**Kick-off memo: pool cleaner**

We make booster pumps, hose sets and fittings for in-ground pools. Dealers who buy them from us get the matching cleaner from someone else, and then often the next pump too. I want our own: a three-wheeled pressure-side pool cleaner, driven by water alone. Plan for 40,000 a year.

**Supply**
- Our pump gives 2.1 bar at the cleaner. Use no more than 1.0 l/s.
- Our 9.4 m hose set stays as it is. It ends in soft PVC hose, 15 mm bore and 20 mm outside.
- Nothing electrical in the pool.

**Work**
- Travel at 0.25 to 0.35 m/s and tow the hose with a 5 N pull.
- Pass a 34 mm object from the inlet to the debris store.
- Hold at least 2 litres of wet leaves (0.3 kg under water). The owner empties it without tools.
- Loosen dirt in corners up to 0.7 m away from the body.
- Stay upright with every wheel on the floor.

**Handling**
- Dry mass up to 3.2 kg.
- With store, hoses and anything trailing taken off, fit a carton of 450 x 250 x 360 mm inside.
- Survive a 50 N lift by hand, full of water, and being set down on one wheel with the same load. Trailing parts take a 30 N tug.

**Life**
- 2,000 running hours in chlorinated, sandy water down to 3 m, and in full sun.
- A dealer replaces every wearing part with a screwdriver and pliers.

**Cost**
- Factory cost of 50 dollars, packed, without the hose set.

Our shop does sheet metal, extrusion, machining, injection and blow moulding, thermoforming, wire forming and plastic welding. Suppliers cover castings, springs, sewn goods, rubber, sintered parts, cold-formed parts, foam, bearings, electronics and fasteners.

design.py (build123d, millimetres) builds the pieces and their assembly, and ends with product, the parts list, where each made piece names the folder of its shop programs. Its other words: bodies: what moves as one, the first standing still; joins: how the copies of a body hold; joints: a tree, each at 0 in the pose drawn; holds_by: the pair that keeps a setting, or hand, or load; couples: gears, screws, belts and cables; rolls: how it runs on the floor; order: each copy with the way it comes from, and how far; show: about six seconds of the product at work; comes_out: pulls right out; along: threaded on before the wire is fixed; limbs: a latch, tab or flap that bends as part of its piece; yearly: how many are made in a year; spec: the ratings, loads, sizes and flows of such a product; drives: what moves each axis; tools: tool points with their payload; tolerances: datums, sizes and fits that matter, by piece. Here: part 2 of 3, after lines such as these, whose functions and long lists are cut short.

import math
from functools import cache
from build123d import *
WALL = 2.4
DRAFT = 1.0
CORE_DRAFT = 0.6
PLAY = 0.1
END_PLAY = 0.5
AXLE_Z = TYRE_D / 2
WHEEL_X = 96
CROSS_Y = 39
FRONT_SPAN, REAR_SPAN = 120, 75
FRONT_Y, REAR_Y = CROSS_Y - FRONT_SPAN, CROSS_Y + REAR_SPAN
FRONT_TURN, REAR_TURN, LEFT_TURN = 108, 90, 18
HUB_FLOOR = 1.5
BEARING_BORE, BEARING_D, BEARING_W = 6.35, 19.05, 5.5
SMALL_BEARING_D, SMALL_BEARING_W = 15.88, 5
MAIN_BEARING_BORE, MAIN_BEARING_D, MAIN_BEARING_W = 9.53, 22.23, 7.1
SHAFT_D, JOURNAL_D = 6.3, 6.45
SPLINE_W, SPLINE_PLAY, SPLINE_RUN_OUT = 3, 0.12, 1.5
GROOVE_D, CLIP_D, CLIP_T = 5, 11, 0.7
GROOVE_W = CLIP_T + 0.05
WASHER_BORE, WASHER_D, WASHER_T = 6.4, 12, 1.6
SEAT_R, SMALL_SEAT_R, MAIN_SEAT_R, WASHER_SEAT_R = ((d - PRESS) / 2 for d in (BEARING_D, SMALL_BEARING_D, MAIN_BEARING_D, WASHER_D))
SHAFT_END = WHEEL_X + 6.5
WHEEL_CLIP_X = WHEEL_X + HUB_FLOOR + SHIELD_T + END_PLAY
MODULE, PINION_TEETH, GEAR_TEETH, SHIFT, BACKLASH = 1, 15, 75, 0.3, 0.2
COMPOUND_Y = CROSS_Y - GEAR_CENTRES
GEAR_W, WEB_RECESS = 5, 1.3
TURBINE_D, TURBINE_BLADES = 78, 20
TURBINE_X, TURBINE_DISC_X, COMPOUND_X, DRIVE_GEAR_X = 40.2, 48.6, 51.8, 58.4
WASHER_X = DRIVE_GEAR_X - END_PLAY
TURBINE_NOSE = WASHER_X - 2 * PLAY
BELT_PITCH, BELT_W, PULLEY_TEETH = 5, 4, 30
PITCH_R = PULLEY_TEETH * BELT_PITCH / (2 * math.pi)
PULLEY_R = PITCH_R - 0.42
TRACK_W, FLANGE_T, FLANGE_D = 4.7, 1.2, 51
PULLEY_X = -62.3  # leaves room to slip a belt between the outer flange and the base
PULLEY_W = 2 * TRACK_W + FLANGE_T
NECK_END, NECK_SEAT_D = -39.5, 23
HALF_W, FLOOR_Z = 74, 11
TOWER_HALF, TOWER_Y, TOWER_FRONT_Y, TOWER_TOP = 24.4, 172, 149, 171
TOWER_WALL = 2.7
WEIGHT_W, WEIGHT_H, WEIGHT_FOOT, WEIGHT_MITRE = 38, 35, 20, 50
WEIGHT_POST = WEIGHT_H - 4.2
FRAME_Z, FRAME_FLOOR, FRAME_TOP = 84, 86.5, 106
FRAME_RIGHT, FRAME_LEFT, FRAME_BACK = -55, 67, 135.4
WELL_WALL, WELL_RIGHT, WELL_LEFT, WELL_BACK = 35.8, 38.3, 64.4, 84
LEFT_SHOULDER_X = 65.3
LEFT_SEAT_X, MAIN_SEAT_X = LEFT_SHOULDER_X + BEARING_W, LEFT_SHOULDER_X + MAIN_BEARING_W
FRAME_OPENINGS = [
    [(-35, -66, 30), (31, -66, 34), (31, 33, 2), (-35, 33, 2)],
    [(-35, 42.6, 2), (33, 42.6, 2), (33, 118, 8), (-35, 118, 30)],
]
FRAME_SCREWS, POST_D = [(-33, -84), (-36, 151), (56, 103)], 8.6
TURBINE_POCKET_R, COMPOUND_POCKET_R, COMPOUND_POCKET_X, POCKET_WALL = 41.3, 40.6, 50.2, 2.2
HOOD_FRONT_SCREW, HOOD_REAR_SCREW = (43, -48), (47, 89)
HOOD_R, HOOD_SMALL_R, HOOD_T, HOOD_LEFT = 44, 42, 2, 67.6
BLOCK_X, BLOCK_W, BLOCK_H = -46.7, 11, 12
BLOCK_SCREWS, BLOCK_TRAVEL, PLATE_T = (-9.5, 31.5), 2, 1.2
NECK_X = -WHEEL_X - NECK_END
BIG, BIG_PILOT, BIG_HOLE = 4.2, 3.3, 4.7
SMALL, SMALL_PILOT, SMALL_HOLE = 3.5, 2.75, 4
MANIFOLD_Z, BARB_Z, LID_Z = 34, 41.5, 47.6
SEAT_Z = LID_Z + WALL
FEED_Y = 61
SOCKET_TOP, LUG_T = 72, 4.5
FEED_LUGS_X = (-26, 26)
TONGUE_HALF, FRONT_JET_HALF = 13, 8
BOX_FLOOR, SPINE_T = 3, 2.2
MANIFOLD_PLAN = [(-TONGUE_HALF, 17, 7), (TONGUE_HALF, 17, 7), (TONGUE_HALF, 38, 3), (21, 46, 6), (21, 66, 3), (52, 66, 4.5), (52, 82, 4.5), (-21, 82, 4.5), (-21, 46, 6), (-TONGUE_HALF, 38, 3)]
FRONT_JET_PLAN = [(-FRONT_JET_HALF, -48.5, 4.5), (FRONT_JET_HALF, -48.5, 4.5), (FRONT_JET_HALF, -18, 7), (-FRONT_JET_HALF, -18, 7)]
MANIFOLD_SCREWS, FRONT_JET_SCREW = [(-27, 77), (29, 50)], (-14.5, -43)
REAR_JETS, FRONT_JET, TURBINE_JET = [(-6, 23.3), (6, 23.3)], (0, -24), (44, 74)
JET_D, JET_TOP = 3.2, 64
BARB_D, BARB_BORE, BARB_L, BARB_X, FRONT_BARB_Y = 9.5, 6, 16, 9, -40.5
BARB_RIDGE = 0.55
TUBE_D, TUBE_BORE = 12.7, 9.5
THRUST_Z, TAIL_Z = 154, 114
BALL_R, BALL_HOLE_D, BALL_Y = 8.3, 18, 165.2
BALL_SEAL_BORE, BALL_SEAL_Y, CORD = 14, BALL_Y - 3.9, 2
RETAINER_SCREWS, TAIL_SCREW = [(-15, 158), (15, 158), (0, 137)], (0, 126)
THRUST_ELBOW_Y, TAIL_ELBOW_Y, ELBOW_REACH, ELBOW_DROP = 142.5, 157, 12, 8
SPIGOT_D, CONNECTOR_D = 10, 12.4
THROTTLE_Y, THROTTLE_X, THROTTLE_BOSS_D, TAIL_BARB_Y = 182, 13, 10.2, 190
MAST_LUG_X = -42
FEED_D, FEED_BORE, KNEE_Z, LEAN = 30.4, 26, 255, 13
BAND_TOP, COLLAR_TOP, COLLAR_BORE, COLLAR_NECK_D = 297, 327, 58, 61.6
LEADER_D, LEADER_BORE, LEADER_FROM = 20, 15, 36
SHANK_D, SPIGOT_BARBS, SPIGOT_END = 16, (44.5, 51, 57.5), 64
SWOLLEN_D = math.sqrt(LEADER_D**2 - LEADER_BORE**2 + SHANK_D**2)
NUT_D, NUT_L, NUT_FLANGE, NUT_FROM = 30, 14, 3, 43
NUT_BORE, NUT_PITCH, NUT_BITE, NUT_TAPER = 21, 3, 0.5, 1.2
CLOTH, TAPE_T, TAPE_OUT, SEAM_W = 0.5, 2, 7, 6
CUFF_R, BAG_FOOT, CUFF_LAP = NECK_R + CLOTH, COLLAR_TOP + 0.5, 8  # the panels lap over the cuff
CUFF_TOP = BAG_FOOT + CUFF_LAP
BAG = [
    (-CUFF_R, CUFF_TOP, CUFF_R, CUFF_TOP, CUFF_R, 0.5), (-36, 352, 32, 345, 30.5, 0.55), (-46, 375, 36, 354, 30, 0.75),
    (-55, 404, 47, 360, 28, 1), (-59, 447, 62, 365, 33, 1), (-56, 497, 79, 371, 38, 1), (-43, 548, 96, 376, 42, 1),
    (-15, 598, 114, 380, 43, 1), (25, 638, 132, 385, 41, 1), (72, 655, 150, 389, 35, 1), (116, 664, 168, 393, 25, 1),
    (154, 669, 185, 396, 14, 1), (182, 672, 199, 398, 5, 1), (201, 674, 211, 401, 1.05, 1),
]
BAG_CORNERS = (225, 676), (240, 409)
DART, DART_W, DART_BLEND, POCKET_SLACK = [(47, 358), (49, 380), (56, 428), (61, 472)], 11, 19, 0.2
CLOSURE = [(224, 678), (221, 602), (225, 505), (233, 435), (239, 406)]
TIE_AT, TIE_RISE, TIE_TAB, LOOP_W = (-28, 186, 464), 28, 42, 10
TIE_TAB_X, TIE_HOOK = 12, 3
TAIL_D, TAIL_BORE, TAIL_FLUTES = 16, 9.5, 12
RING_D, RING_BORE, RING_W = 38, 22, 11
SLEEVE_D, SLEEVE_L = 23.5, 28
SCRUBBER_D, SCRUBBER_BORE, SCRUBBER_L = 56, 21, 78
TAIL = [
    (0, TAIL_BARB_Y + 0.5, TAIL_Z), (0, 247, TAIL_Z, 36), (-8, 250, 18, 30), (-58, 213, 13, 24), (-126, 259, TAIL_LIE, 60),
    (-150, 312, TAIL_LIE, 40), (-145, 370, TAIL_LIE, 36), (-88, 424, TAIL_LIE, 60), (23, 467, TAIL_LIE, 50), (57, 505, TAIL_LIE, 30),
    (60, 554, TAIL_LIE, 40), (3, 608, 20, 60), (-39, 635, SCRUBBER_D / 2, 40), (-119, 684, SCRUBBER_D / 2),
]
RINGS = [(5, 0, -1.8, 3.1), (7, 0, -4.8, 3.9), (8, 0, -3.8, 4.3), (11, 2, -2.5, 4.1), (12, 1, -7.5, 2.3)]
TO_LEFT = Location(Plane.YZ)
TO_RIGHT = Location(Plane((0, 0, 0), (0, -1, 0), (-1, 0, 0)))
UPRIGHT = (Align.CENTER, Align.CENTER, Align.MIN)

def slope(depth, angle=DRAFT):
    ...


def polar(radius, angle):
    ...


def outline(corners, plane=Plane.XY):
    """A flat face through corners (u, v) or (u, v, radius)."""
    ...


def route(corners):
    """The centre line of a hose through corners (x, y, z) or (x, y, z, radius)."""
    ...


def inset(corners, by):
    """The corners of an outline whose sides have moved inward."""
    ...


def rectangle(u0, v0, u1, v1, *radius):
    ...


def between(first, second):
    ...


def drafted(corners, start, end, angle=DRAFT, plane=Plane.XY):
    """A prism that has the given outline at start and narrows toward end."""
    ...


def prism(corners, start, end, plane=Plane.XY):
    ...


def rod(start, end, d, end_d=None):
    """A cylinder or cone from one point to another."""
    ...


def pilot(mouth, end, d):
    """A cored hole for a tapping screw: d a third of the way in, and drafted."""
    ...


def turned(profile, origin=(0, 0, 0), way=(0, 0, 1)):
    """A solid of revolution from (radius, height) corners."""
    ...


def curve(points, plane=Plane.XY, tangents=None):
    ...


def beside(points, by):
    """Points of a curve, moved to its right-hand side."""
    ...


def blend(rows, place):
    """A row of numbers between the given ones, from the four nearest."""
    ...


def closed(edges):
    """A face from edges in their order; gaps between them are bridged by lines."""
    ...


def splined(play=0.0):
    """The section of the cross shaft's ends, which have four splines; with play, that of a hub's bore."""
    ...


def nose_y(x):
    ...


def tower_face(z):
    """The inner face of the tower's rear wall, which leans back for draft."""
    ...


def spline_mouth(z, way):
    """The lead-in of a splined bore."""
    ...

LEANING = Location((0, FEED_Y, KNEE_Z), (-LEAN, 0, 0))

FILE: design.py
@cache
def bag_sections():
    """The left panel's inside as rows of points, each from the outer seam to the inner one, with the seam allowance at both ends."""
    dart, seam, steps, sections = curve(DART, Plane.YZ), TAPE_T / 2, 44, []
    lap = [(-CUFF_R, z, CUFF_R, z, CUFF_R, 0.5) for z in (BAG_FOOT, BAG_FOOT + CUFF_LAP / 2)]
    for y0, z0, y1, z1, bulge, pinch in lap + [blend(BAG, k / 5) for k in range(5 * len(BAG) - 4)]:
        outer, inner, limp = Vector(0, y0, z0), Vector(0, y1, z1), min(max(2 * pinch - 1, 0), 1)
        points = []
        for k in range(steps + 1):
            u = (1 - 0.7 * limp) * math.cos(k * math.pi / steps) + 0.7 * limp * (1 - 2 * k / steps)
            point = (outer + inner) / 2 + (outer - inner) * (u / 2)
            # the rear pocket is slack, and along the dart the panel lies flat on the dart's tape
            away = max(dart.distance_to(point) - DART_W / 4, 0) / DART_BLEND
            slack = (1 - limp * POCKET_SLACK * ((1 - u) / 2) ** 2) * (1 - limp * math.exp(-(away**2)))
            points.append(point + Vector(math.sqrt(seam**2 + (bulge**2 - seam**2) * max(1 - u * u, 0) ** (1 + limp) * slack**2), 0, 0))
        allowance = (outer - inner).normalized() * SEAM_W
        sections.append([points[0] + allowance, *points, points[-1] - allowance])
    return sections


def bag_outside(points):
    """A row of the panel's inside, moved out by the cloth's thickness."""
    normal = (points[-1] - points[0]).cross(Vector(-1, 0, 0))
    outs = [(b - a).cross(normal).normalized() for a, b in zip(points, points[1:])]
    return [p + (a + b) * (CLOTH / (1 + a.dot(b))) for p, a, b in zip(points, outs[:1] + outs, outs + outs[-1:])]


def bag_row(points):
    """The edges through a row: flat allowance, bulge, flat allowance."""
    return [Edge.make_line(*points[:2]), Edge.make_spline(points[1:-1], parameters=list(range(len(points) - 2))), Edge.make_line(*points[-2:])]


@cache
def bag_panel():
    return Solid.make_loft([closed(bag_row(row) + bag_row(bag_outside(row)[::-1])).outer_wire() for row in bag_sections()])


def make_left_bag_panel():
    with BuildPart() as panel:
        add(bag_panel())
    return panel.part


def make_right_bag_panel():
    with BuildPart() as panel:
        add(bag_panel().mirror(Plane.YZ))
    return panel.part


@cache
def binding(end, side):
    """Tape that is sewn in between the panels' allowances, from the cuff to a rear corner; end picks the seam's point in each row."""
    seam = [(row[end].Y, row[end].Z) for row in bag_sections()[:-2]] + [BAG_CORNERS[side > 0]]
    edges = [curve(points, Plane.YZ) for points in (beside(seam, side * TAPE_OUT), beside(seam, -side * 2)[::-1])]
    with BuildPart() as tape:
        extrude(closed(edges), TAPE_T / 2, both=True)
        add(rod((0, 0, BAND_TOP), (0, 0, CUFF_TOP), 2 * CUFF_R), mode=Mode.SUBTRACT)
    return tape.part


def make_top_binding():
    return binding(1, -1)


def make_bottom_binding():
    return binding(-2, 1)


def make_dart_tape():
    """Both panels are stitched to it. It rises from the bottom seam as a dam: debris is blown over it, and stays in the rear pocket."""
    edges = [curve(points, Plane.YZ) for points in (beside(DART, DART_W / 2), beside(DART, -DART_W / 2)[::-1])]
    with BuildPart() as tape:
        extrude(closed(edges), TAPE_T / 2, both=True)
        add(make_bottom_binding(), mode=Mode.SUBTRACT)
    return tape.part


def make_closure_tape():
    """The hook-and-loop tapes lie between the panels' rear edges, from binding to binding."""
    y0, z0, y1, z1 = BAG[-1][:4]
    with BuildPart() as tape:
        extrude(closed([curve(CLOSURE, Plane.YZ), Edge.make_line((0, y1 - SEAM_W, z1 - 3), (0, y0 - SEAM_W, z0 + 2))]), TAPE_T / 4, both=True)
        add([make_top_binding(), make_bottom_binding()], mode=Mode.SUBTRACT)
    return tape.part


TIE_WAY = Vector(0, *polar(1, TIE_RISE))
TIE = Location(Plane(TIE_AT, (1, 0, 0), TIE_WAY))


def leader_path(beyond):
    start, knee = (LEANING * Pos(0, 0, beyond)).position, (LEANING * Pos(0, 0, 88)).position
    corner = Vector(TIE_AT) - TIE_WAY * 36
    return route([tuple(start), (*knee, 90), (-30, 100, 402, 130), (*corner, 80), tuple(Vector(TIE_AT) + TIE_WAY * 7)])


def hose(path, section, bore):
    plane = Plane(path @ 0, z_dir=path % 0)
    with BuildPart() as length:
        sweep(Face(section, [Wire.make_circle(bore / 2)]).moved(Location(plane)), path)
    return length.part


def make_leader_hose():
    """Its end is swollen by the spigot."""
    start, relaxed, bore = LEADER_FROM + 0.5, SPIGOT_END + 3, SHANK_D / 2 - PLAY
    swollen = [(bore, start), (SWOLLEN_D / 2, start), (SWOLLEN_D / 2, SPIGOT_END - 3), (LEADER_D / 2, relaxed), (LEADER_BORE / 2, relaxed), (bore, SPIGOT_END - 3)]
    with BuildPart() as leader:
        add(hose(leader_path(relaxed), Wire.make_circle(LEADER_D / 2), LEADER_BORE))
        add(turned(swollen).moved(LEANING))
    return leader.part


def make_hose_nut():
    """It runs lightly on the plain hose; screwed down, its taper thread bites where the spigot swells the hose, and squeezes it onto the barbs."""
    bore = lambda z: NUT_BORE / 2 - slope(z - NUT_FLANGE, NUT_TAPER)
    root, crest = bore(NUT_FLANGE) + 0.2, bore(NUT_FLANGE) - NUT_BITE
    with BuildPart() as nut:
        add(drafted([(*polar(NUT_D / 2 - 0.6, 22.5 + 45 * k), 2) for k in range(8)], NUT_FLANGE, NUT_L))
        add(turned([(0, 0), (NUT_D / 2 - 0.5, 0), (NUT_D / 2, 0.6), (NUT_D / 2, NUT_FLANGE), (0, NUT_FLANGE)]))
        add(turned([(0, 0), (bore(0) + 1, 0), (bore(1.5), 1.5), (bore(NUT_L - 0.6), NUT_L - 0.6), (bore(NUT_L) + 0.4, NUT_L), (0, NUT_L)]), mode=Mode.SUBTRACT)
        # three turns of a shallow thread
        tooth = outline([(root, -1.05), (crest + 0.05, -0.2), (crest, 0.2), (root, 1.05)], Plane.XZ)
        helix = Edge.make_helix(NUT_PITCH, 3 * NUT_PITCH, root, angle=-NUT_TAPER)
        add(Solid.sweep(tooth, Wire([helix]), is_frenet=True).translate((0, 0, NUT_FLANGE)))
    return nut.part


def make_bag_tie():
    bore = LEADER_D / 2 - 0.1
    with BuildPart() as tie:
        add(turned([(0, -7), (13.4, -7, 1), (13.7, 0), (13.4, 7, 1), (0, 7)]))
        add(drafted(rectangle(TIE_TAB_X, -6, TIE_TAB_X + 3.6, 6, 1), 0, TIE_TAB + TIE_HOOK, 0.6))
        # hook that keeps the bag's loop on the tab
        hook = [(TIE_TAB_X + 1.5, TIE_TAB), (TIE_TAB_X - 1.4, TIE_TAB), (TIE_TAB_X - 1.4, TIE_TAB + 0.8), (TIE_TAB_X + 0.8, TIE_TAB + TIE_HOOK), (TIE_TAB_X + 1.5, TIE_TAB + TIE_HOOK)]
        add(prism(hook, -4, 4, Plane.XZ))
        add(drafted(rectangle(TIE_TAB_X, -6, TIE_TAB_X + 3.6, 6, 1), 0, -7, 0.6))
        add(turned([(0, -7), (bore + 0.7, -7), (bore + 0.1, -6), (bore, 0), (bore + 0.1, 6), (bore + 0.7, 7), (0, 7)]), mode=Mode.SUBTRACT)
    return tie.part


def make_bag_loop():
    wall = 1.2
    far = -TIE_AT[0] - TAPE_T / 2
    loop = rectangle(TIE_TAB_X + 0.35 - wall, -7.4, far, 7.4, 2.2)
    with BuildPart() as webbing:
        add(prism(loop, 0, LOOP_W))
        add(prism(inset(loop, wall), 0, LOOP_W), mode=Mode.SUBTRACT)
    return webbing.part


# ---------------------------------------------------------------- Sweep tail


def on_tail(leg, along):
    """The place on the tail that lies nearest to a point so far along one of its legs; z runs toward the tip."""
    path, start, end = route(TAIL), Vector(TAIL[leg][:3]), Vector(TAIL[leg + 1][:3])
    spot = path.distance_to_with_closest_points(start + (end - start).normalized() * along)[1]
    way = path.tangent_at(spot)
    return Location(Plane(spot, Vector(0, 0, 1).cross(way), way))


def tail_tip():
    return on_tail(len(TAIL) - 2, 1000)


def ring_places():
    """The wear rings are loose: each stands on the floor, or hangs on the hose."""
    return [Pos(0, 0, max(RING_D / 2 - place.position.Z, (TAIL_D - RING_BORE) / 2 + PLAY)) * place for place in (on_tail(*ring[:2]) for ring in RINGS)]


def make_sweep_hose():
    step, r = 360 / TAIL_FLUTES, TAIL_D / 2
    flutes = [Edge.make_three_point_arc(polar(r - 0.5, a), polar(r, a + step / 2), polar(r - 0.5, a + step)) for a in (k * step for k in range(TAIL_FLUTES))]
    return hose(route(TAIL), Wire(flutes), TAIL_BORE)


def make_wear_ring():
    with BuildPart() as ring:
        bore, r, side = RING_BORE / 2, RING_D / 2, RING_W / 2
        revolve(outline([(bore, 0), (bore + 0.1, -side, 1.5), (r - 0.3, -side, 4.5), (r, 0), (r - 0.3, side, 4.5), (bore + 0.1, side, 1.5)], Plane.XZ), Axis.Z)
    return ring.part


def make_sleeve():
    bore, end, r = TAIL_D / 2 - 0.2, SLEEVE_L / 2, SLEEVE_D / 2
    with BuildPart() as sleeve:
        revolve(outline([(bore, 0), (bore + 0.2, -end), (bore + 1.5, -end), (r - 0.2, -end + 4, 4), (r, 0), (r - 0.3, end, 1.5), (bore + 0.2, end)], Plane.XZ), Axis.Z)
    return sleeve.part


TIP_BARB_Z = -9.5


def make_tail_jet():
    barb = TAIL_BORE / 2
    with BuildPart() as jet:
        revolve(outline([(3.2, -14), (barb - 0.5, -14), (barb + BARB_RIDGE, TIP_BARB_Z), (barb + 0.1, TIP_BARB_Z + 0.3), (barb + 0.1, 0), (10, 0), (10, 2.5, 1), (JET_D / 2, 2.5), (JET_D / 2, 0.5), (3, -2)], Plane.XZ), Axis.Z)
    return jet.part


def make_scrubber():
    with BuildPart() as foam:
        Cylinder(SCRUBBER_D / 2, SCRUBBER_L, align=UPRIGHT)
        Cylinder(SCRUBBER_BORE / 2, SCRUBBER_L, align=UPRIGHT, mode=Mode.SUBTRACT)
    return foam.part


# ---------------------------------------------------------------- Frame and drive


def frame_front(x):
    return nose_y(x) + 8.6


def axle_screws():
    return [(BLOCK_X, y + way * offset) for y, way in ((FRONT_Y, 1), (REAR_Y, -1)) for offset in BLOCK_SCREWS]


def along_x(profile, y, side=1):
    """A solid of revolution about one of the cross axes, from (radius, distance out from the middle) corners."""
    return turned(profile, (0, y, AXLE_Z), (side, 0, 0))


def frame_seats():
    """The cross shaft's two bearing seats, and the compound shaft's stepped pair: its small bearing passes freely through the outer seat."""
    def seat(r, relief, shoulder, mouth):
        return [(relief, shoulder), (r, shoulder), (r, mouth - 0.4), (r + 0.4, mouth)]

    def bore(corners, y, side=1):
        (relief, shoulder), (r, mouth) = corners[0], corners[-1]
        return along_x([(0, shoulder - 2), (relief, shoulder - 2), *corners, (r, mouth + 0.3), (0, mouth + 0.3)], y, side)

    return [
        bore(seat(SEAT_R, 8, -FRAME_RIGHT - BEARING_W, -FRAME_RIGHT), CROSS_Y, -1),
        bore(seat(MAIN_SEAT_R, 9.6, LEFT_SHOULDER_X, MAIN_SEAT_X), CROSS_Y),
        bore(seat(SMALL_SEAT_R, 6.9, WELL_RIGHT - SMALL_BEARING_W, WELL_RIGHT) + seat(SEAT_R, 8.55, LEFT_SHOULDER_X, LEFT_SEAT_X), COMPOUND_Y),
    ]


def gear_pockets(wall):
    """The lower half of the gear case: a race round turbine and drive gear, and a narrower one round the compound gear. The room, or with a wall the outside."""
    pockets = [(CROSS_Y, TURBINE_POCKET_R, WELL_RIGHT), (COMPOUND_Y, COMPOUND_POCKET_R, COMPOUND_POCKET_X)]
    sides = [drafted(rectangle(x - wall, y - 50, WELL_LEFT + wall, y + 50), FRAME_FLOOR, AXLE_Z - 50, CORE_DRAFT) for y, _, x in pockets]
    return [rod((0, y, AXLE_Z), (HALF_W, y, AXLE_Z), 2 * (r + wall)) & side for (y, r, _), side in zip(pockets, sides)]


def make_frame():
    wall = FRAME_LEFT - WELL_LEFT
    boss, small_boss, main_boss = BEARING_D / 2 + wall, SMALL_BEARING_D / 2 + wall, MAIN_BEARING_D / 2 + POCKET_WALL
    corner = (FRAME_LEFT, 115)
    plan = [(FRAME_RIGHT, frame_front(FRAME_RIGHT)), (FRAME_LEFT, frame_front(FRAME_LEFT)), corner, (WELL_RIGHT - 2, FRAME_BACK - 3), (WELL_RIGHT - 2, FRAME_BACK), (FRAME_RIGHT, FRAME_BACK)]
    room = inset(plan, wall)
    front = lambda x: frame_front(x) + wall * 1.14
    with BuildPart() as frame:
        add(drafted(plan, FRAME_Z, FRAME_TOP, 0.6))
        # main bay, gear well and rear pocket
        add(drafted([room[0], (WELL_WALL, front(WELL_WALL)), (WELL_WALL, FRAME_BACK - wall), room[-1]], FRAME_FLOOR, FRAME_TOP + 1, -0.6), mode=Mode.SUBTRACT)
        add(drafted([(WELL_RIGHT, front(WELL_RIGHT)), (WELL_LEFT, front(WELL_LEFT)), (WELL_LEFT, WELL_BACK), (WELL_RIGHT, WELL_BACK)], FRAME_FLOOR, FRAME_TOP + 1, -0.6), mode=Mode.SUBTRACT)
        add(drafted([(WELL_RIGHT, WELL_BACK + wall), (WELL_LEFT, WELL_BACK + wall), room[2], (WELL_RIGHT, room[2][1] + (WELL_LEFT - WELL_RIGHT) * 0.567)], FRAME_FLOOR, FRAME_TOP + 1, -0.6), mode=Mode.SUBTRACT)
        # the walls fall toward both ends
        add(prism([(-130, 96), (-58, 99), (-34, FRAME_TOP), (96, FRAME_TOP), (140, 98), (140, 110), (-130, 110)], -60, 70, Plane.YZ), mode=Mode.SUBTRACT)
        # openings for the masts
        for opening in FRAME_OPENINGS:
            add(prism(opening, FRAME_Z - 1, FRAME_FLOOR), mode=Mode.SUBTRACT)
        # skirt of the left wall, rib under the bar between the masts, and rear ear
        skirt_side = [(-44, FRAME_Z), (-12, 60), (62, 60), (94, FRAME_Z)]
        add(prism(skirt_side, 60, 70, Plane.YZ) & drafted(rectangle(WELL_LEFT, -60, FRAME_LEFT, 110), FRAME_Z, 55, 0.6))
        add(drafted(rectangle(-50, 36.8, 34, 38.8), FRAME_Z, FRAME_Z - 6))
        x, y = FRAME_SCREWS[1]
        add(prism([(x - 12, FRAME_BACK - 1), (x + 11, FRAME_BACK - 1), (x + 6, y + 5.5, 4), (x - 6, y + 5.5, 4)], FRAME_Z, FRAME_FLOOR))
        # bearing bosses; the belly of the small one runs on to the compound gear's pocket, under the way that its bearing takes
        for y, r, mouth in ((CROSS_Y, main_boss, MAIN_SEAT_X), (COMPOUND_Y, boss, LEFT_SEAT_X)):
            add(along_x([(0, WELL_LEFT + 0.6), (r + 0.1, WELL_LEFT + 0.6), (r - 0.3, mouth), (0, mouth)], y))
        right_x, small_x = FRAME_RIGHT + BEARING_W + 1.3, WELL_RIGHT - SMALL_BEARING_W - 1.2
        for y, r, x0, x1, belly_x in ((CROSS_Y, boss, FRAME_RIGHT, right_x, right_x), (COMPOUND_Y, small_boss, small_x, WELL_RIGHT, COMPOUND_POCKET_X)):
            belly = [(y - r - 0.2, FRAME_Z), (y - 5, AXLE_Z - r - 0.8, 6), (y + 5, AXLE_Z - r - 0.8, 6), (y + r + 0.2, FRAME_Z)]
            block = prism([*belly, (y + r - 0.2, AXLE_Z + r, r - 0.6), (y - r + 0.2, AXLE_Z + r, r - 0.6)], x0 - 1, belly_x + 1, Plane.YZ)
            add(block & (drafted(rectangle(x0, y - 20, x1, y + 20), FRAME_Z, FRAME_TOP, 0.6) + drafted(rectangle(x0, y - 20, belly_x, y + 20), FRAME_Z, FRAME_Z - 6, 0.6)))
        # gear case: the nozzle stands in a sleeve, and its clean water leaves by a hole at each low point, which keeps sand out
        x, y = TURBINE_JET
        add(gear_pockets(POCKET_WALL))
        add(rod((x, y, FRAME_Z), (x, y, JET_TOP - 5), 12.4, 11.8))
        add(gear_pockets(0), mode=Mode.SUBTRACT)
        add(rod((x, y, FRAME_Z), (x, y, JET_TOP - 5), 7.6, 8.2), mode=Mode.SUBTRACT)
        for y in (CROSS_Y, COMPOUND_Y):
            add(rod((WASHER_X, y, AXLE_Z - 35), (WASHER_X, y, AXLE_Z - 45), 4, 4.2), mode=Mode.SUBTRACT)
        # two collars cup posts of the base: a round one places the frame, and a long one clocks it
        for (x, y), long in zip(FRAME_SCREWS[::2], (0.05, 0.6)):
            half = POST_D / 2 + PLAY
            cup = rectangle(x - half - 0.05, y - half - long, x + half + 0.05, y + half + long, half)
            add(drafted(inset(cup, -1.8), FRAME_Z, FRAME_Z - 3) - drafted(cup, FRAME_Z, FRAME_Z - 3, -8))
        # screw bosses
        for x, y in [*axle_screws(), (MAST_LUG_X, 0)]:
            add(rod((x, y, FRAME_Z), (x, y, FRAME_Z - 10), 8.6, 8.2))
            add(rod((x, y, FRAME_FLOOR), (x, y, FRAME_Z - 11), BIG_PILOT), mode=Mode.SUBTRACT)
        x, y = HOOD_FRONT_SCREW
        add(drafted(rectangle(WELL_WALL + 1, y - 3, x, y + 3), FRAME_FLOOR - 1, 101))
        for (x, y), hole in ((HOOD_FRONT_SCREW, BIG_HOLE + 0.3), (HOOD_REAR_SCREW, BIG_PILOT)):
            add(rod((x, y, FRAME_FLOOR - 1), (x, y, FRAME_TOP), 9, 8.4))
            add(pilot((x, y, FRAME_TOP), (x, y, FRAME_Z), hole), mode=Mode.SUBTRACT)
        for x, y in FRAME_SCREWS:
            add(rod((x, y, FRAME_Z - 1), (x, y, FRAME_FLOOR + 1), BIG_HOLE), mode=Mode.SUBTRACT)
        add(frame_seats(), mode=Mode.SUBTRACT)
        # open slots for the stub axles, and for the cross shaft and its clip
        for y, half, x0, x1 in ((FRONT_Y, 8, FRAME_RIGHT - 1, FRAME_RIGHT + 3), (REAR_Y, 8, FRAME_RIGHT - 1, FRAME_RIGHT + 3), (CROSS_Y, 9, WELL_WALL - 1, WELL_RIGHT + 1)):
            add(prism([(y - half, FRAME_FLOOR), (y + half, FRAME_FLOOR), (y + half + 0.6, FRAME_TOP + 1), (y - half - 0.6, FRAME_TOP + 1)], x0, x1, Plane.YZ), mode=Mode.SUBTRACT)
    return frame.part


def humps(wall):
    """The gear cover's two rounded steps."""
    big, small = HOOD_R - wall, HOOD_SMALL_R - wall
    steps = [(CROSS_Y, big, WELL_WALL, HOOD_LEFT), (COMPOUND_Y, small, COMPOUND_X - 4.6, COMPOUND_X + GEAR_W + 4.6)]
    return [along_x([(0, x0 + wall), (r, x0 + wall + slope(r), 2.6 - wall), (r, x1 - wall - slope(r), 2.6 - wall), (0, x1 - wall)], y) for y, r, x0, x1 in steps]


def make_gear_cover():
    (_, front), (x, rear), back = HOOD_FRONT_SCREW, HOOD_REAR_SCREW, WELL_BACK + 2.6
    with BuildPart() as hood:
        add(humps(0))
        # a flange closes the rest of the well, and has an ear at the rear
        ear = [(x + 6, back), (x + 5, rear + 5, 3), (x - 5, rear + 5, 3), (x - 6, back)]
        add(prism([(WELL_WALL, front - 5, 3), (COMPOUND_X + GEAR_W, front - 5, 3), (HOOD_LEFT, front + 1, 3), (HOOD_LEFT, back, 2), *ear, (WELL_WALL, back, 2)], FRAME_TOP, FRAME_TOP + HOOD_T))
        add(humps(HOOD_T), mode=Mode.SUBTRACT)
        split(bisect_by=Plane.XY.offset(FRAME_TOP))
        # lips at both ends drop into the well, and place the cover on the frame
        well = rectangle(WELL_RIGHT - PLAY, -34, WELL_LEFT + PLAY, WELL_BACK + PLAY)
        lip = drafted(well, FRAME_TOP, FRAME_TOP - 3, 8) - drafted(inset(well, 1.8), FRAME_TOP, FRAME_TOP - 3, -DRAFT)
        for y0, y1 in ((-31, -19), (WELL_BACK - 4, WELL_BACK + 1)):
            add(lip & prism(rectangle(WELL_WALL, y0, HOOD_LEFT, y1), FRAME_Z, FRAME_TOP))
        for x, y in (HOOD_FRONT_SCREW, HOOD_REAR_SCREW):
            add(rod((x, y, FRAME_TOP - 1), (x, y, FRAME_TOP + HOOD_T + 1), BIG_HOLE), mode=Mode.SUBTRACT)
    return hood.part


def involute(teeth, shift, turn=0.0):
    """The outline of a 20 degree spur gear, with a tooth at the angle turn."""
    pitch, pressure = MODULE * teeth / 2, math.radians(20)
    base, tip, root = pitch * math.cos(pressure), pitch + MODULE * (1 + shift), pitch - MODULE * (1.25 - shift)
    inv = lambda a: math.tan(a) - a
    thick = MODULE * (math.pi / 2 + 2 * shift * math.tan(pressure)) - BACKLASH / 2
    half = lambda r: math.degrees(thick / (2 * pitch) + inv(pressure) - inv(math.acos(min(base / r, 1))))
    radii = [root, (root + max(base, root) + tip) / 3, (max(base, root) + 2 * tip) / 3, tip]
    edges = []
    for k in range(teeth):
        angle = turn + k * 360 / teeth
        edges.append(curve([polar(r, angle - half(r)) for r in radii]))
        edges.append(curve([polar(r, angle + half(r)) for r in radii[::-1]]))
    return closed(edges)


def toothed(teeth, start, end, turn):
    shift = SHIFT if teeth == PINION_TEETH else -SHIFT
    return Solid.extrude(involute(teeth, shift, turn).translate((0, 0, start)), (0, 0, end - start))


def web_recesses(start):
    """What is cored from both faces of a large gear, leaving a web in its middle."""
    outer = MODULE * GEAR_TEETH / 2 - 4.4
    return [turned(rectangle(9.6, z, outer, z + WEB_RECESS)) for z in (start, start + GEAR_W - WEB_RECESS)]


# Turning pieces are built along z, which becomes x; their own x then points to the rear.
def make_turbine():
    r, seat, disc = TURBINE_D / 2, SEAT_R, TURBINE_DISC_X
    with BuildPart() as turbine:
        add(turned([(0, disc), (r, disc), (r, disc + 2), (0, disc + 2)]))
        add(turned([(25, disc), (25.3, TURBINE_X + 1), (27, TURBINE_X + 1), (27.3, disc)]))
        add(turned([(0, TURBINE_X), (seat + 2.2, TURBINE_X), (seat + 2.5, disc), (0, disc)]))
        blades = []
        for z, thick in ((disc, 0.9), (TURBINE_X + 0.4, 0.7)):
            spine = [(26.4, 0.6), (33, 2.6), (r - 0.5, 0.2)]
            sides = [Edge.make_three_point_arc(*[(u, v + way * thick, z) for u, v in spine[::way]]) for way in (1, -1)]
            blades.append(closed(sides))
        blade = between(*blades)
        add([blade.rotate(Axis.Z, k * 360 / TURBINE_BLADES) for k in range(TURBINE_BLADES)])
        add(toothed(PINION_TEETH, disc + 2, TURBINE_NOSE - 0.5, 180))
        add(rod((0, 0, disc + 2), (0, 0, TURBINE_NOSE), 10))
        # two bearings: a ball bearing under the blades, and under the pinion a plain journal on the round, ground shaft
        floor, bore = TURBINE_X + BEARING_W, JOURNAL_D / 2
        pocket = [(seat + 0.4, TURBINE_X), (seat, TURBINE_X + 0.4), (seat, floor), (8, floor), (7.9, disc - 0.4)]
        journal = [(bore + 0.4, disc - 0.4), (bore, disc), (bore, TURBINE_NOSE - 0.8), (bore + 0.3, TURBINE_NOSE)]
        add(turned([(0, TURBINE_X), *pocket, *journal, (0, TURBINE_NOSE)]), mode=Mode.SUBTRACT)
    return turbine.part


HUB_START, HUB_END, HUB_R = WELL_RIGHT + GROOVE_W + 2 * PLAY, LEFT_SHOULDER_X - PLAY, 6.5

DRIVE_HUB_R, DRIVE_HUB_END, WASHER_BOSS_R = (MAIN_BEARING_BORE - 0.03) / 2, MAIN_SEAT_X - 0.3, 7.8


def make_compound_gear():
    """Its long hub fills the room between the two bearings, so that the shaft only slides through."""
    bore = JOURNAL_D / 2
    with BuildPart() as gear:
        add(toothed(GEAR_TEETH, COMPOUND_X, COMPOUND_X + GEAR_W, 180 / GEAR_TEETH))
        add(web_recesses(COMPOUND_X), mode=Mode.SUBTRACT)
        add(toothed(PINION_TEETH, COMPOUND_X + GEAR_W, DRIVE_GEAR_X + GEAR_W + 0.4, 0))
        add(rod((0, 0, DRIVE_GEAR_X), (0, 0, HUB_END), 2 * HUB_R))
        add(rod((0, 0, HUB_START), (0, 0, COMPOUND_X), 9.4, 9.7))
        add(turned([(5.6, COMPOUND_X), (9.7, COMPOUND_X), (9.7, COMPOUND_X + WEB_RECESS), (8, COMPOUND_X + 2.4), (5.8, COMPOUND_X + 2.4)]), mode=Mode.SUBTRACT)
        add(turned([(0, HUB_START), (bore + 0.15, HUB_START), (bore, COMPOUND_X - 2.5), (bore, HUB_END - 0.8), (bore + 0.4, HUB_END), (0, HUB_END)]), mode=Mode.SUBTRACT)
    return gear.part


def make_drive_gear():
    """Its splined hub reaches through the main bearing, and is that bearing's round journal."""
    start, floor, rim = DRIVE_GEAR_X, WASHER_X + WASHER_T, MODULE * GEAR_TEETH / 2 - 4.4
    with BuildPart() as gear:
        add(toothed(GEAR_TEETH, start, start + GEAR_W, 180 + 180 / GEAR_TEETH))
        add([turned(rectangle(r, z, rim, z + WEB_RECESS)) for r, z in ((WASHER_BOSS_R, start), (5, start + GEAR_W - WEB_RECESS))], mode=Mode.SUBTRACT)
        journal = [(DRIVE_HUB_R, HUB_END), (DRIVE_HUB_R, DRIVE_HUB_END - 0.5), (DRIVE_HUB_R - 0.3, DRIVE_HUB_END)]
        add(turned([(0, start), (6.2, start), (5.9, HUB_END), *journal, (0, DRIVE_HUB_END)]))
        extrude(splined(SPLINE_PLAY), DRIVE_HUB_END, mode=Mode.SUBTRACT)
        # seat of the washer that takes the turbine's end thrust
        add(turned([(0, start), (WASHER_SEAT_R + 0.2, start), (WASHER_SEAT_R, start + 0.3), (WASHER_SEAT_R, floor), (0, floor)]), mode=Mode.SUBTRACT)
        add(spline_mouth(floor, 1), mode=Mode.SUBTRACT)
    return gear.part


def grooved(start, end, grooves):
    """The profile of a shaft with chamfered ends; each groove begins at the given place."""
    r, profile = SHAFT_D / 2, []
    for z in grooves:
        profile += [(r, z), (GROOVE_D / 2, z), (GROOVE_D / 2, z + GROOVE_W), (r, z + GROOVE_W)]
    return [(0, start), (r - 0.5, start), (r, start + 0.5), *profile, (r, end - 0.5), (r - 0.5, end), (0, end)]


CROSS_SHAFT = (-69.2, SHAFT_END)
CROSS_GROOVES = (-67.9, TURBINE_X - END_PLAY - GROOVE_W, WHEEL_CLIP_X)
CROSS_SPLINES = ((CROSS_SHAFT[0], FRAME_RIGHT), (WASHER_X + WASHER_T - SPLINE_RUN_OUT, CROSS_SHAFT[1]))
COMPOUND_SHAFT = (WELL_RIGHT - SMALL_BEARING_W - 0.6, LEFT_SEAT_X)
COMPOUND_GROOVES = (WELL_RIGHT + PLAY,)


def make_cross_shaft():
    with BuildPart() as shaft:
        revolve(outline(grooved(*CROSS_SHAFT, CROSS_GROOVES), Plane.XZ), Axis.Z)
        for start, end in CROSS_SPLINES:
            flute = prism(rectangle(SPLINE_W / 2, SPLINE_W / 2, SHAFT_D, SHAFT_D), start, end)
            add([flute.rotate(Axis.Z, turn) for turn in (0, 90, 180, 270)], mode=Mode.SUBTRACT)
    return shaft.part


def make_compound_shaft():
    with BuildPart() as shaft:
        revolve(outline(grooved(*COMPOUND_SHAFT, COMPOUND_GROOVES), Plane.XZ), Axis.Z)
    return shaft.part


def pulley_teeth(z, less=0.0):
    """The outline of a T5 pulley, with a groove at the top."""
    tip, root, edges = PULLEY_R - less, PULLEY_R - 1.4 - less, []
    for k in range(PULLEY_TEETH):
        angle, step = 90 + k * 360 / PULLEY_TEETH, 360 / PULLEY_TEETH
        wide, narrow = math.degrees((1.5 + less) / tip), math.degrees((0.9 + less / 2) / root)
        edges.append(Edge.make_line((*polar(root, angle - narrow), z), (*polar(root, angle + narrow), z)))
        edges.append(Edge.make_three_point_arc(*[(*polar(tip, a), z) for a in (angle + wide, angle + step / 2, angle + step - wide)]))
    return closed(edges)


PULLEY_RIM = PULLEY_R - 4


def make_transfer_pulley():
    end = PULLEY_W / 2
    hub_start, hub_end = CROSS_GROOVES[0] + GROOVE_W + PLAY - PULLEY_X, FRAME_RIGHT - PLAY - PULLEY_X
    with BuildPart() as pulley:
        extrude(pulley_teeth(-end), PULLEY_W, dir=(0, 0, 1))
        Cylinder(FLANGE_D / 2, FLANGE_T)
        for way in (-1, 1):
            add(turned([(0, way * 1.2), (PULLEY_RIM - 0.1, way * 1.2), (PULLEY_RIM, way * end), (0, way * end)]), mode=Mode.SUBTRACT)
        add(turned([(0, hub_start), (5.8, hub_start), (6, 0), (5.8, hub_end - 1), (5, hub_end), (0, hub_end)]))
        extrude(splined(SPLINE_PLAY), 10, both=True, mode=Mode.SUBTRACT)
        # counterbore over the run-out of the shaft's flutes
        add(rod((0, 0, hub_end), (0, 0, hub_end - SPLINE_RUN_OUT + 0.5), SHAFT_D + 1.2), mode=Mode.SUBTRACT)
        add(spline_mouth(hub_end - SPLINE_RUN_OUT + 0.5, -1), mode=Mode.SUBTRACT)
    return pulley.part


def make_pulley_flange():
    rim = PULLEY_RIM - 0.05
    with BuildPart() as flange:
        revolve(outline([(rim - 1.4, -2), (rim - 0.3, -2), (rim, -1.6), (rim, 0), (PULLEY_R + 0.6, 0), (FLANGE_D / 2, 0.3), (FLANGE_D / 2, FLANGE_T), (rim - 1.5, FLANGE_T)], Plane.XZ), Axis.Z)
    return flange.part


def make_wheel_pulley():
    end, bore = PULLEY_W / 2, NECK_SEAT_D / 2 + 0.08
    with BuildPart() as pulley:
        for way in (-1, 1):
            add(between(pulley_teeth(0), pulley_teeth(way * end, 0.07)))
            add(turned([(14.6, way * 1.2), (PULLEY_RIM - 0.1, way * 1.2), (PULLEY_RIM, way * end), (14.5, way * end)]), mode=Mode.SUBTRACT)
        add(turned([(0, -end), (bore + 0.07, -end), (bore, 0), (bore + 0.07, end), (0, end)]), mode=Mode.SUBTRACT)
        for way in (-1, 1):
            add(drafted(rectangle(-1.6, 10, 1.6, 12.5), 0, way * end, -0.6), mode=Mode.SUBTRACT)
    return pulley.part


def belt(span):
    """A toothed belt round two pulleys, one at the origin and one span along x."""
    arc = math.pi * PITCH_R

    def at(run, r):
        run %= 2 * (span + arc)
        if run <= span:
            return run, r
        if run <= span + arc:
            x, y = polar(r, 90 - math.degrees((run - span) / PITCH_R))
            return span + x, y
        return (2 * span + arc - run, -r) if run <= 2 * span + arc else polar(r, -90 - math.degrees((run - 2 * span - arc) / PITCH_R))

    land, tooth = PULLEY_R + 0.03, [(-1.25, 0), (-0.8, 1.2), (0.8, 1.2), (1.25, 0)]
    inside = [at(k * BELT_PITCH + along, land - depth) for k in range(round(2 * (span + arc) / BELT_PITCH)) for along, depth in tooth]
    with BuildPart() as loop:
        with BuildSketch():
            with Locations((span / 2, 0)):
                SlotCenterToCenter(span, 2 * (PULLEY_R + 1))
            add(outline(inside), mode=Mode.SUBTRACT)
        extrude(amount=BELT_W / 2, both=True)
    return loop.part


def make_long_belt():
    return belt(FRONT_SPAN)


def make_short_belt():
    return belt(REAR_SPAN)


# The stub axle and its block: x runs along the axle, outward, from the block's middle.
AXLE_HEAD, AXLE_HEAD_T = 9, 2
AXLE_GROOVE, AXLE_END = WHEEL_CLIP_X + BLOCK_X, SHAFT_END + BLOCK_X


def make_stub_axle():
    start = -BLOCK_W / 2
    profile = [(0, start - AXLE_HEAD_T), (AXLE_HEAD / 2, start - AXLE_HEAD_T, 0.6), (AXLE_HEAD / 2, start, 0.3), (SHAFT_D / 2, start), *grooved(0, AXLE_END, [AXLE_GROOVE])[3:]]
    with BuildPart() as axle:
        revolve(outline(profile, Plane.XZ), Axis.Z)
    return axle.part


def make_axle_block():
    near, far = BLOCK_SCREWS
    half, end = BLOCK_W / 2, BLOCK_TRAVEL + 5
    with BuildPart() as block:
        for way in (-1, 1):
            add(drafted(rectangle(-half, near - end, half, far + end, 3.5), 0, way * BLOCK_H / 2))
            add(drafted(rectangle(-half + 2.4, 6, half - 2.4, far - end, 1), way * 1.3, way * BLOCK_H, -DRAFT), mode=Mode.SUBTRACT)
            for y in BLOCK_SCREWS:
                add(drafted(rectangle(-BIG_HOLE / 2, y - BLOCK_TRAVEL - BIG_HOLE / 2, BIG_HOLE / 2, y + BLOCK_TRAVEL + BIG_HOLE / 2, 2.2), 0, way * BLOCK_H, -DRAFT), mode=Mode.SUBTRACT)
        add(rod((half - 1, 0, 0), (BLOCK_X - NECK_X - PLAY, 0, 0), 10.4, 9.8))
        add(rod((-10, 0, 0), (20, 0, 0), SHAFT_D), mode=Mode.SUBTRACT)
    return block.part


PLATE_PILOT, PLATE_END, PLATE_R = 3, 5.5, 3


def make_axle_plate():
    pitch = BLOCK_SCREWS[1] - BLOCK_SCREWS[0]
    with BuildPart() as plate:
        with BuildSketch():
            RectangleRounded(BLOCK_W, pitch + 2 * PLATE_END, PLATE_R)
            with GridLocations(0, pitch, 1, 2):
                Circle(BIG_HOLE / 2, mode=Mode.SUBTRACT)
            Circle(PLATE_PILOT / 2, mode=Mode.SUBTRACT)
        extrude(amount=PLATE_T)
    return plate.part


WEIGHT_HOLE, WEIGHT_HOLE_DEPTH, WEIGHT_SCREW_HOLE = 10, WEIGHT_POST + 0.2, 4.5


def make_weight():
    """Thick block, mitred at the rear to clear the base's rising floor."""
    front, rear = -WEIGHT_FOOT / 2, WEIGHT_FOOT / 2
    with BuildPart() as weight:
        extrude(outline([(front, 0), (rear, 0), (rear + slope(WEIGHT_H, WEIGHT_MITRE), WEIGHT_H), (front, WEIGHT_H)], Plane.YZ), WEIGHT_W / 2, both=True)
        Cylinder(WEIGHT_HOLE / 2, WEIGHT_HOLE_DEPTH, align=UPRIGHT, mode=Mode.SUBTRACT)
        add(rod((0, 0, WEIGHT_HOLE_DEPTH), (0, 0, WEIGHT_HOLE_DEPTH + slope(WEIGHT_HOLE / 2 - 1, 31)), WEIGHT_HOLE, 2), mode=Mode.SUBTRACT)
        Cylinder(WEIGHT_SCREW_HOLE / 2, WEIGHT_H, align=UPRIGHT, mode=Mode.SUBTRACT)
    return weight.part


# ---------------------------------------------------------------- Water path

MANIFOLD_BARBS = [((-BARB_X, 82, BARB_Z), (0, 1, 0)), ((BARB_X, 82, BARB_Z), (0, 1, 0)), ((TURBINE_JET[0], 66, BARB_Z), (0, -1, 0))]
FRONT_JET_BARBS = [((FRONT_JET_HALF, FRONT_BARB_Y, BARB_Z), (1, 0, 0))]


def barb(root, way, start=-1.0):
    """A tail for 3/8 inch tube."""
    r = BARB_D / 2
    return turned([(0, start), (r, start), (r, BARB_L - 5), (r + BARB_RIDGE, BARB_L - 4.6), (r - 0.4, BARB_L), (0, BARB_L)], root, way)


def barb_bore(root, way, start=-4.0, end=BARB_L + 1):
    return turned([(0, start), (BARB_BORE / 2, start), (BARB_BORE / 2 + slope(end - start, CORE_DRAFT), end), (0, end)], root, way)


def water_box(plan, barbs, ribs=()):
    with BuildPart() as room:
        add(drafted(inset(plan, WALL), LID_Z, MANIFOLD_Z + BOX_FLOOR))
        for rib in ribs:
            add(rib, mode=Mode.SUBTRACT)
        fillet(room.edges().group_by(Axis.Z)[0], WALL / 2)
    with BuildPart() as box:
        add([drafted(plan, BARB_Z, z) for z in (MANIFOLD_Z, LID_Z)])
        add([barb(*b) for b in barbs])
        add(room.part, mode=Mode.SUBTRACT)
        add([barb_bore(*b) for b in barbs], mode=Mode.SUBTRACT)
    return box.part


def spine(play=0.0):
    """A rib along the manifold's middle, welded to the lid, which halves the span that the pressure works on. The inlet feeds both sides."""
    return drafted(rectangle(-SPINE_T / 2 - play, 0, SPINE_T / 2 + play, 100), LID_Z, MANIFOLD_Z, -CORE_DRAFT)


def lid(plan, screws, jets):
    """A plate with a lip that drops into its box, an ear for each screw, and nozzles that point up."""
    with BuildPart() as plate:
        add(prism(inset(plan, 0.1), LID_Z, SEAT_Z))
        add(prism(inset(plan, WALL + PLAY), LID_Z - 1.5, LID_Z) - prism(inset(plan, WALL + 1.3), LID_Z - 2, LID_Z))
        for x, y in screws:
            add(prism(rectangle(min(x - 5, x / 2), y - 5, max(x + 5, x / 2), y + 5, 3), LID_Z, SEAT_Z))
            add(rod((x, y, LID_Z - 1), (x, y, SEAT_Z + 1), BIG_HOLE), mode=Mode.SUBTRACT)
        for x, y in jets:
            add(rod((x, y, SEAT_Z), (x, y, JET_TOP), 8, 6))
            add(turned([(0, LID_Z - 2), (2.5, LID_Z - 2), (JET_D / 2, JET_TOP - 2), (JET_D / 2, JET_TOP), (0, JET_TOP)], (x, y, 0)), mode=Mode.SUBTRACT)
    return plate.part


def make_manifold():
    return water_box(MANIFOLD_PLAN, MANIFOLD_BARBS, [spine()])


SEAL_GLAND_D, SEAL_GLAND_H = 33.7, 2.8


def make_manifold_lid():
    bore, gland = FEED_D / 2 + 0.15, SEAL_GLAND_D / 2
    with BuildPart() as part:
        add(lid(MANIFOLD_PLAN, MANIFOLD_SCREWS, REAR_JETS + [TURBINE_JET]))
        add(spine(2 * PLAY), mode=Mode.SUBTRACT)
        add(rod((0, FEED_Y, SEAT_Z), (0, FEED_Y, SOCKET_TOP), 38, 37.4))
        # on each side a boss for the feed pipe's lug, on a flange that joins the ear
        for lug_x, (x, y) in zip(FEED_LUGS_X, MANIFOLD_SCREWS):
            side, way = math.copysign(1, x), math.copysign(1, y - FEED_Y)
            add(prism(rectangle(side * 15, FEED_Y - way * 9, x + side * 5, y + way * 4.9, 3), LID_Z, SEAT_Z))
            add(rod((x, y, LID_Z - 1), (x, y, SEAT_Z + 1), BIG_HOLE), mode=Mode.SUBTRACT)
            add(rod((lug_x, FEED_Y, SEAT_Z), (lug_x, FEED_Y, SOCKET_TOP), 9, 8.4))
            add(drafted(rectangle(lug_x, FEED_Y - 1.1, side * 17, FEED_Y + 1.1), SEAT_Z, SOCKET_TOP, 0.6))
        socket = [(FEED_BORE / 2 - 0.1, LID_Z - 2), (FEED_BORE / 2, SEAT_Z + 1), (bore - 0.05, SEAT_Z + 1), (bore + 0.15, SOCKET_TOP - SEAL_GLAND_H)]
        seal = [(gland, SOCKET_TOP - SEAL_GLAND_H), (gland, SOCKET_TOP - 0.4), (gland + 0.3, SOCKET_TOP)]
        add(turned([(0, LID_Z - 2), *socket, *seal, (0, SOCKET_TOP)], (0, FEED_Y, 0)), mode=Mode.SUBTRACT)
        add([pilot((x, FEED_Y, SOCKET_TOP), (x, FEED_Y, LID_Z - 1), BIG_PILOT) for x in FEED_LUGS_X], mode=Mode.SUBTRACT)
    return part.part


def make_front_jet():
    return water_box(FRONT_JET_PLAN, FRONT_JET_BARBS)


def make_front_jet_cap():
    return lid(FRONT_JET_PLAN, [FRONT_JET_SCREW], [FRONT_JET])


def make_thrust_jet():
    inlet, stem, tip = 4.6, 5, 34
    with BuildPart() as jet:
        Sphere(BALL_R)
        add(rod((0, 0, 0), (0, 0, tip), 2 * stem + 0.3, 2 * stem - 1))
        add(turned([(0, -BALL_R), (inlet, -BALL_R), (inlet - 0.2, 0), (3, 9), (JET_D / 2, tip - 2), (JET_D / 2, tip), (0, tip)]), mode=Mode.SUBTRACT)
        split(bisect_by=Plane.XY.offset(-6.5))
    return jet.part


KEY_W, KEY_L = 2, 1.4


def make_jet_retainer():
    floor, gland, end = BALL_SEAL_Y - CORD / 2, BALL_SEAL_BORE / 2 + CORD, THRUST_ELBOW_Y + ELBOW_REACH
    wall_side = Plane((0, tower_face(THRUST_Z), THRUST_Z), (1, 0, 0), (0, -1, slope(1, 0.5)))
    (left, high), _, (_, low) = RETAINER_SCREWS
    rearward = lambda profile, x=0, z=THRUST_Z: turned(profile, (x, 0, z), (0, 1, 0))
    with BuildPart() as retainer:
        half = [(left - 4.6, high + 6, 3), (left - 4.6, high - 9, 5), (-4.6, low - 4.6, 3)]
        add(prism([*half, *[(-x, z, r) for x, z, r in half[::-1]], (0, THRUST_Z + 13, 20)], -TOWER_Y, -(TOWER_Y - TOWER_WALL - 2), Plane.XZ))
        add(rearward([(0, end - 6), (SPIGOT_D / 2 - 0.4, end - 6), (SPIGOT_D / 2 - 0.05, end - 5.4), (SPIGOT_D / 2 + 0.05, end), (7.2, end), (gland + 1.7, floor - 1.6, 1), (gland + 2, TOWER_Y), (0, TOWER_Y)]))
        # key that clocks the elbow
        add(prism(rectangle(-KEY_W / 2, THRUST_Z + 4, KEY_W / 2, THRUST_Z + 7), KEY_L - end, -1 - end, Plane.XZ))
        for x, z in RETAINER_SCREWS:
            add(rearward([(0, TOWER_Y - 13), (3.5, TOWER_Y - 13), (3.7, TOWER_Y), (0, TOWER_Y)], x, z))
            add(pilot((x, TOWER_Y, z), (x, TOWER_Y - 14, z), SMALL_PILOT), mode=Mode.SUBTRACT)
        split(bisect_by=wall_side)
        add(rearward([(0, end - 7), (3, end - 7), (3.1, end), (5.2, floor - 2.3), (gland - CORD, floor), (gland - 0.01, floor), (gland + 0.13, TOWER_Y), (0, TOWER_Y)]), mode=Mode.SUBTRACT)
    return retainer.part


def elbow_cores():
    """The cores of the socket with its keyway and of the barb, which meet at the corner."""
    floor, r = ELBOW_REACH - 6.4, SPIGOT_D / 2
    socket = turned([(0, -3.2), (3.1, -3.2), (3.25, floor), (r + 0.02, floor), (r + 0.1, ELBOW_REACH - 0.4), (r + 0.5, ELBOW_REACH), (0, ELBOW_REACH)], (0, 0, 0), (0, 1, 0))
    keyway = prism(rectangle(-KEY_W / 2 - PLAY, 0, KEY_W / 2 + PLAY, 8), KEY_L + PLAY - ELBOW_REACH, -ELBOW_REACH, Plane.XZ)
    return socket + keyway, barb_bore((0, 0, -ELBOW_DROP), (0, 0, -1), -ELBOW_DROP + 1)


def make_elbow():
    with BuildPart() as elbow:
        add(turned([(0, -5.4), (5.5, -5.4, 4.5), (5.6, 3), (7.2, 4), (7.2, ELBOW_REACH), (0, ELBOW_REACH)], (0, 0, 0), (0, 1, 0)))
        add(rod((0, 0, 0), (0, 0, -ELBOW_DROP), 10.4, 10.8))
        add(barb((0, 0, -ELBOW_DROP), (0, 0, -1)))
        add(list(elbow_cores()), mode=Mode.SUBTRACT)
    return elbow.part


THROTTLE_D, THROTTLE_CORE = 5, 4.2


def tail_connector_cores():
    """The cores of the long bore, of the inlet barb and of the screw's hole."""
    x, z = TAIL_SCREW
    bore = rod((0, TAIL_ELBOW_Y - 3.2, TAIL_Z), (0, TAIL_BARB_Y + BARB_L + 1, TAIL_Z), 5.7, 6.7)
    return bore, barb_bore((0, TAIL_ELBOW_Y, TAIL_Z - ELBOW_DROP), (0, 0, -1), -ELBOW_DROP + 1.5), pilot((x, TOWER_Y, z), (x, TOWER_Y - 14, z), SMALL_PILOT)


def tail_connector(hole_d, hole_end_d):
    """One moulding with its elbow. It is put through the tower from inside, where its flange takes the tail's pull."""
    (screw_x, screw_z), reach, r = TAIL_SCREW, THROTTLE_X + 3, CONNECTOR_D / 2
    plate = [(-9, TAIL_Z - 9, 6), (reach, TAIL_Z - 9, 4), (reach, TAIL_Z + 8, 4), (4.6, screw_z + 5, 3), (-4.6, screw_z + 5, 3), (-9, TAIL_Z + 5, 6)]
    drop = slope(20, 0.55)
    section = [(-20, -drop), (0, 0), (20, -drop), (20, drop - 3), (0, -3), (-20, drop - 3)]
    flange = between(*[outline([(x, tower_face(z) + y) for x, y in section], Plane.XY.offset(z)) for z in (TAIL_Z - 10, screw_z + 6)])
    corner, inside = (0, TAIL_ELBOW_Y, TAIL_Z), tower_face(TAIL_Z) - 1.5
    with BuildPart() as connector:
        add(prism(plate, -TOWER_Y, 8 - TOWER_Y, Plane.XZ) & flange)
        body = [(5.5, TAIL_ELBOW_Y - 5.4, 4.5), (5.6, inside), (r, inside), (r, TAIL_BARB_Y - 0.4), (BARB_D / 2, TAIL_BARB_Y)]
        add(turned([(0, TAIL_ELBOW_Y - 5.4), *body, (0, TAIL_BARB_Y)], (0, 0, TAIL_Z), (0, 1, 0)))
        add(rod(corner, (0, TAIL_ELBOW_Y, TAIL_Z - ELBOW_DROP), 10.4, 10.8))
        add([barb((0, TAIL_ELBOW_Y, TAIL_Z - ELBOW_DROP), (0, 0, -1)), barb((0, TAIL_BARB_Y, TAIL_Z), (0, 1, 0))])
        add(rod((screw_x, inside, screw_z), (screw_x, TOWER_Y - 13, screw_z), 7.2))
        add(rod((0, THROTTLE_Y, TAIL_Z), (THROTTLE_X, THROTTLE_Y, TAIL_Z), THROTTLE_BOSS_D, THROTTLE_BOSS_D - 0.6))
        add(list(tail_connector_cores()), mode=Mode.SUBTRACT)
        add(rod((THROTTLE_X, THROTTLE_Y, TAIL_Z), (0, THROTTLE_Y, TAIL_Z), hole_d, hole_end_d), mode=Mode.SUBTRACT)
    return connector.part


def make_tail_connector():
    return tail_connector(THROTTLE_D, THROTTLE_D)


def tube_routes():
    thrust_top, tail_top = THRUST_Z - ELBOW_DROP - 0.5, TAIL_Z - ELBOW_DROP - 0.5
    x = TURBINE_JET[0]
    return {
        "Thrust tube": [(-BARB_X, 82.5, BARB_Z), (-BARB_X, 118, BARB_Z, 36), (0, THRUST_ELBOW_Y, 76, 40), (0, THRUST_ELBOW_Y, thrust_top)],
        "Tail tube": [(BARB_X, 82.5, BARB_Z), (BARB_X, 129, BARB_Z, 40), (0, TAIL_ELBOW_Y, 69, 40), (0, TAIL_ELBOW_Y, tail_top)],
        "Jet tube": [(x, 65.5, BARB_Z), (x, 38, BARB_Z, 50), (x + 14, 5, BARB_Z, 50), (x + 14, FRONT_BARB_Y, BARB_Z, 33.5), (FRONT_JET_HALF + 0.5, FRONT_BARB_Y, BARB_Z)],
    }


def inner_tube(name):
    return hose(route(tube_routes()[name]), Wire.make_circle(TUBE_D / 2), TUBE_BORE)


# ---------------------------------------------------------------- Standard parts


def bearing_outer(bore, d, wide):
    """With its cage, and a ridge for the balls, which run in the inner ring's groove."""
    cage, land = (bore / 2 + share * (d - bore) / 2 for share in (0.31, 0.7))
    with BuildPart() as ring:
        half = [(cage - 0.5, wide / 2 - 0.5), (cage, wide / 2 - 1), (cage, 0.9), (land, 0.9), (land, 0), (d / 2 - 0.3, 0), (d / 2, 0.3)]
        revolve(outline(half + [(r, wide - z) for r, z in half[::-1]], Plane.XZ), Axis.Z)
    return ring.part


def bearing_inner(bore, d, wide):
    land = bore / 2 + 0.3 * (d - bore) / 2
    with BuildPart() as ring:
        half = [(bore / 2, 0), (land, 0), (land, wide / 2 - 1), (land - 0.5, wide / 2 - 0.5)]
        revolve(outline(half + [(r, wide - z) for r, z in half[::-1]], Plane.XZ), Axis.Z)
    return ring.part


def make_thrust_washer():
    with BuildPart() as washer:
        revolve(outline(rectangle(WASHER_BORE / 2, 0, WASHER_D / 2, WASHER_T), Plane.XZ), Axis.Z)
    return washer.part


def make_clip():
    with BuildPart() as clip:
        with BuildSketch():
            Circle(CLIP_D / 2)
            Circle(GROOVE_D / 2, mode=Mode.SUBTRACT)
            add(outline(rectangle(0, -2.06, CLIP_D, 2.06)), mode=Mode.SUBTRACT)
        extrude(amount=CLIP_T)
    return clip.part


def screw(d, length, head_d=None, head_h=None, point=0.8):
    """A pan head screw with a cross recess."""
    head_r, head_h = (head_d or 1.9 * d) / 2, head_h or 0.83 * d
    tip = [(0.1 * d, -length), (d / 2, point * d - length)] if point > 0.5 else [(0.39 * d, -length), (d / 2, point * d - length)]
    with BuildPart() as part:
        revolve(outline([(0, -length), *tip, (d / 2, 0), (head_r, 0), (head_r, head_h, 0.5 * head_h), (0, head_h)], Plane.XZ), Axis.Z)
        recess = prism([(-0.5 * d, head_h), (0, 0.25 * head_h), (0.5 * d, head_h)], -0.1 * d, 0.1 * d, Plane.XZ)
        add([recess, recess.rotate(Axis.Z, 90)], mode=Mode.SUBTRACT)
    return part.part


def o_ring(bore, cord):
    with BuildPart() as ring:
        Torus((bore + cord) / 2, cord / 2)
    return ring.part


def band(d, wide, thick, head):
    """A cable tie or a snap clamp, drawn tight round a hose."""
    with BuildPart() as strap:
        Cylinder(d / 2 + thick, wide)
        with Locations((d / 2 + head / 2, 0, 0)):
            Box(head, head + 1, wide + 0.8)
        Cylinder(d / 2 - 0.1, wide + 2, mode=Mode.SUBTRACT)
    return strap.part


# ---------------------------------------------------------------- Assembly


def on_axis(y, x=0.0):
    """The place of a piece whose z runs to the left along a cross axis."""
    return Pos(x, y, AXLE_Z) * TO_LEFT


def facing(point, way, side=(1, 0, 0)):
    return Location(Plane(point, side, way))


if __name__ == "__main__":
    tandem = [Pos(-WHEEL_X, y, AXLE_Z) * TO_RIGHT * Rot(0, 0, turn) for y, turn in ((FRONT_Y, FRONT_TURN), (REAR_Y, REAR_TURN))]
    wheels = tandem + [on_axis(CROSS_Y, WHEEL_X) * Rot(0, 0, LEFT_TURN)]
    blocks = [Pos(BLOCK_X, FRONT_Y, AXLE_Z) * Rot(0, 180, 0), Pos(BLOCK_X, REAR_Y, AXLE_Z) * Rot(0, 0, 180)]
    bearings = [
        *[wheel * Pos(0, 0, z) for wheel in tandem for z in (NECK_END, HUB_FLOOR - BEARING_W)],
        on_axis(CROSS_Y, FRAME_RIGHT), on_axis(COMPOUND_Y, LEFT_SHOULDER_X), on_axis(CROSS_Y, TURBINE_X),
    ]
    usual, small, main = (BEARING_BORE, BEARING_D, BEARING_W), (BEARING_BORE, SMALL_BEARING_D, SMALL_BEARING_W), (MAIN_BEARING_BORE, MAIN_BEARING_D, MAIN_BEARING_W)
    clips = [
        *[Pos(-WHEEL_CLIP_X - 0.025, y, AXLE_Z) * TO_RIGHT * Rot(0, 0, -90) for y in (FRONT_Y, REAR_Y)],
        *[on_axis(y, x + 0.025) * Rot(0, 0, -90) for y, grooves in ((CROSS_Y, CROSS_GROOVES), (COMPOUND_Y, COMPOUND_GROOVES)) for x in grooves],
    ]
    track = (TRACK_W + FLANGE_T) / 2
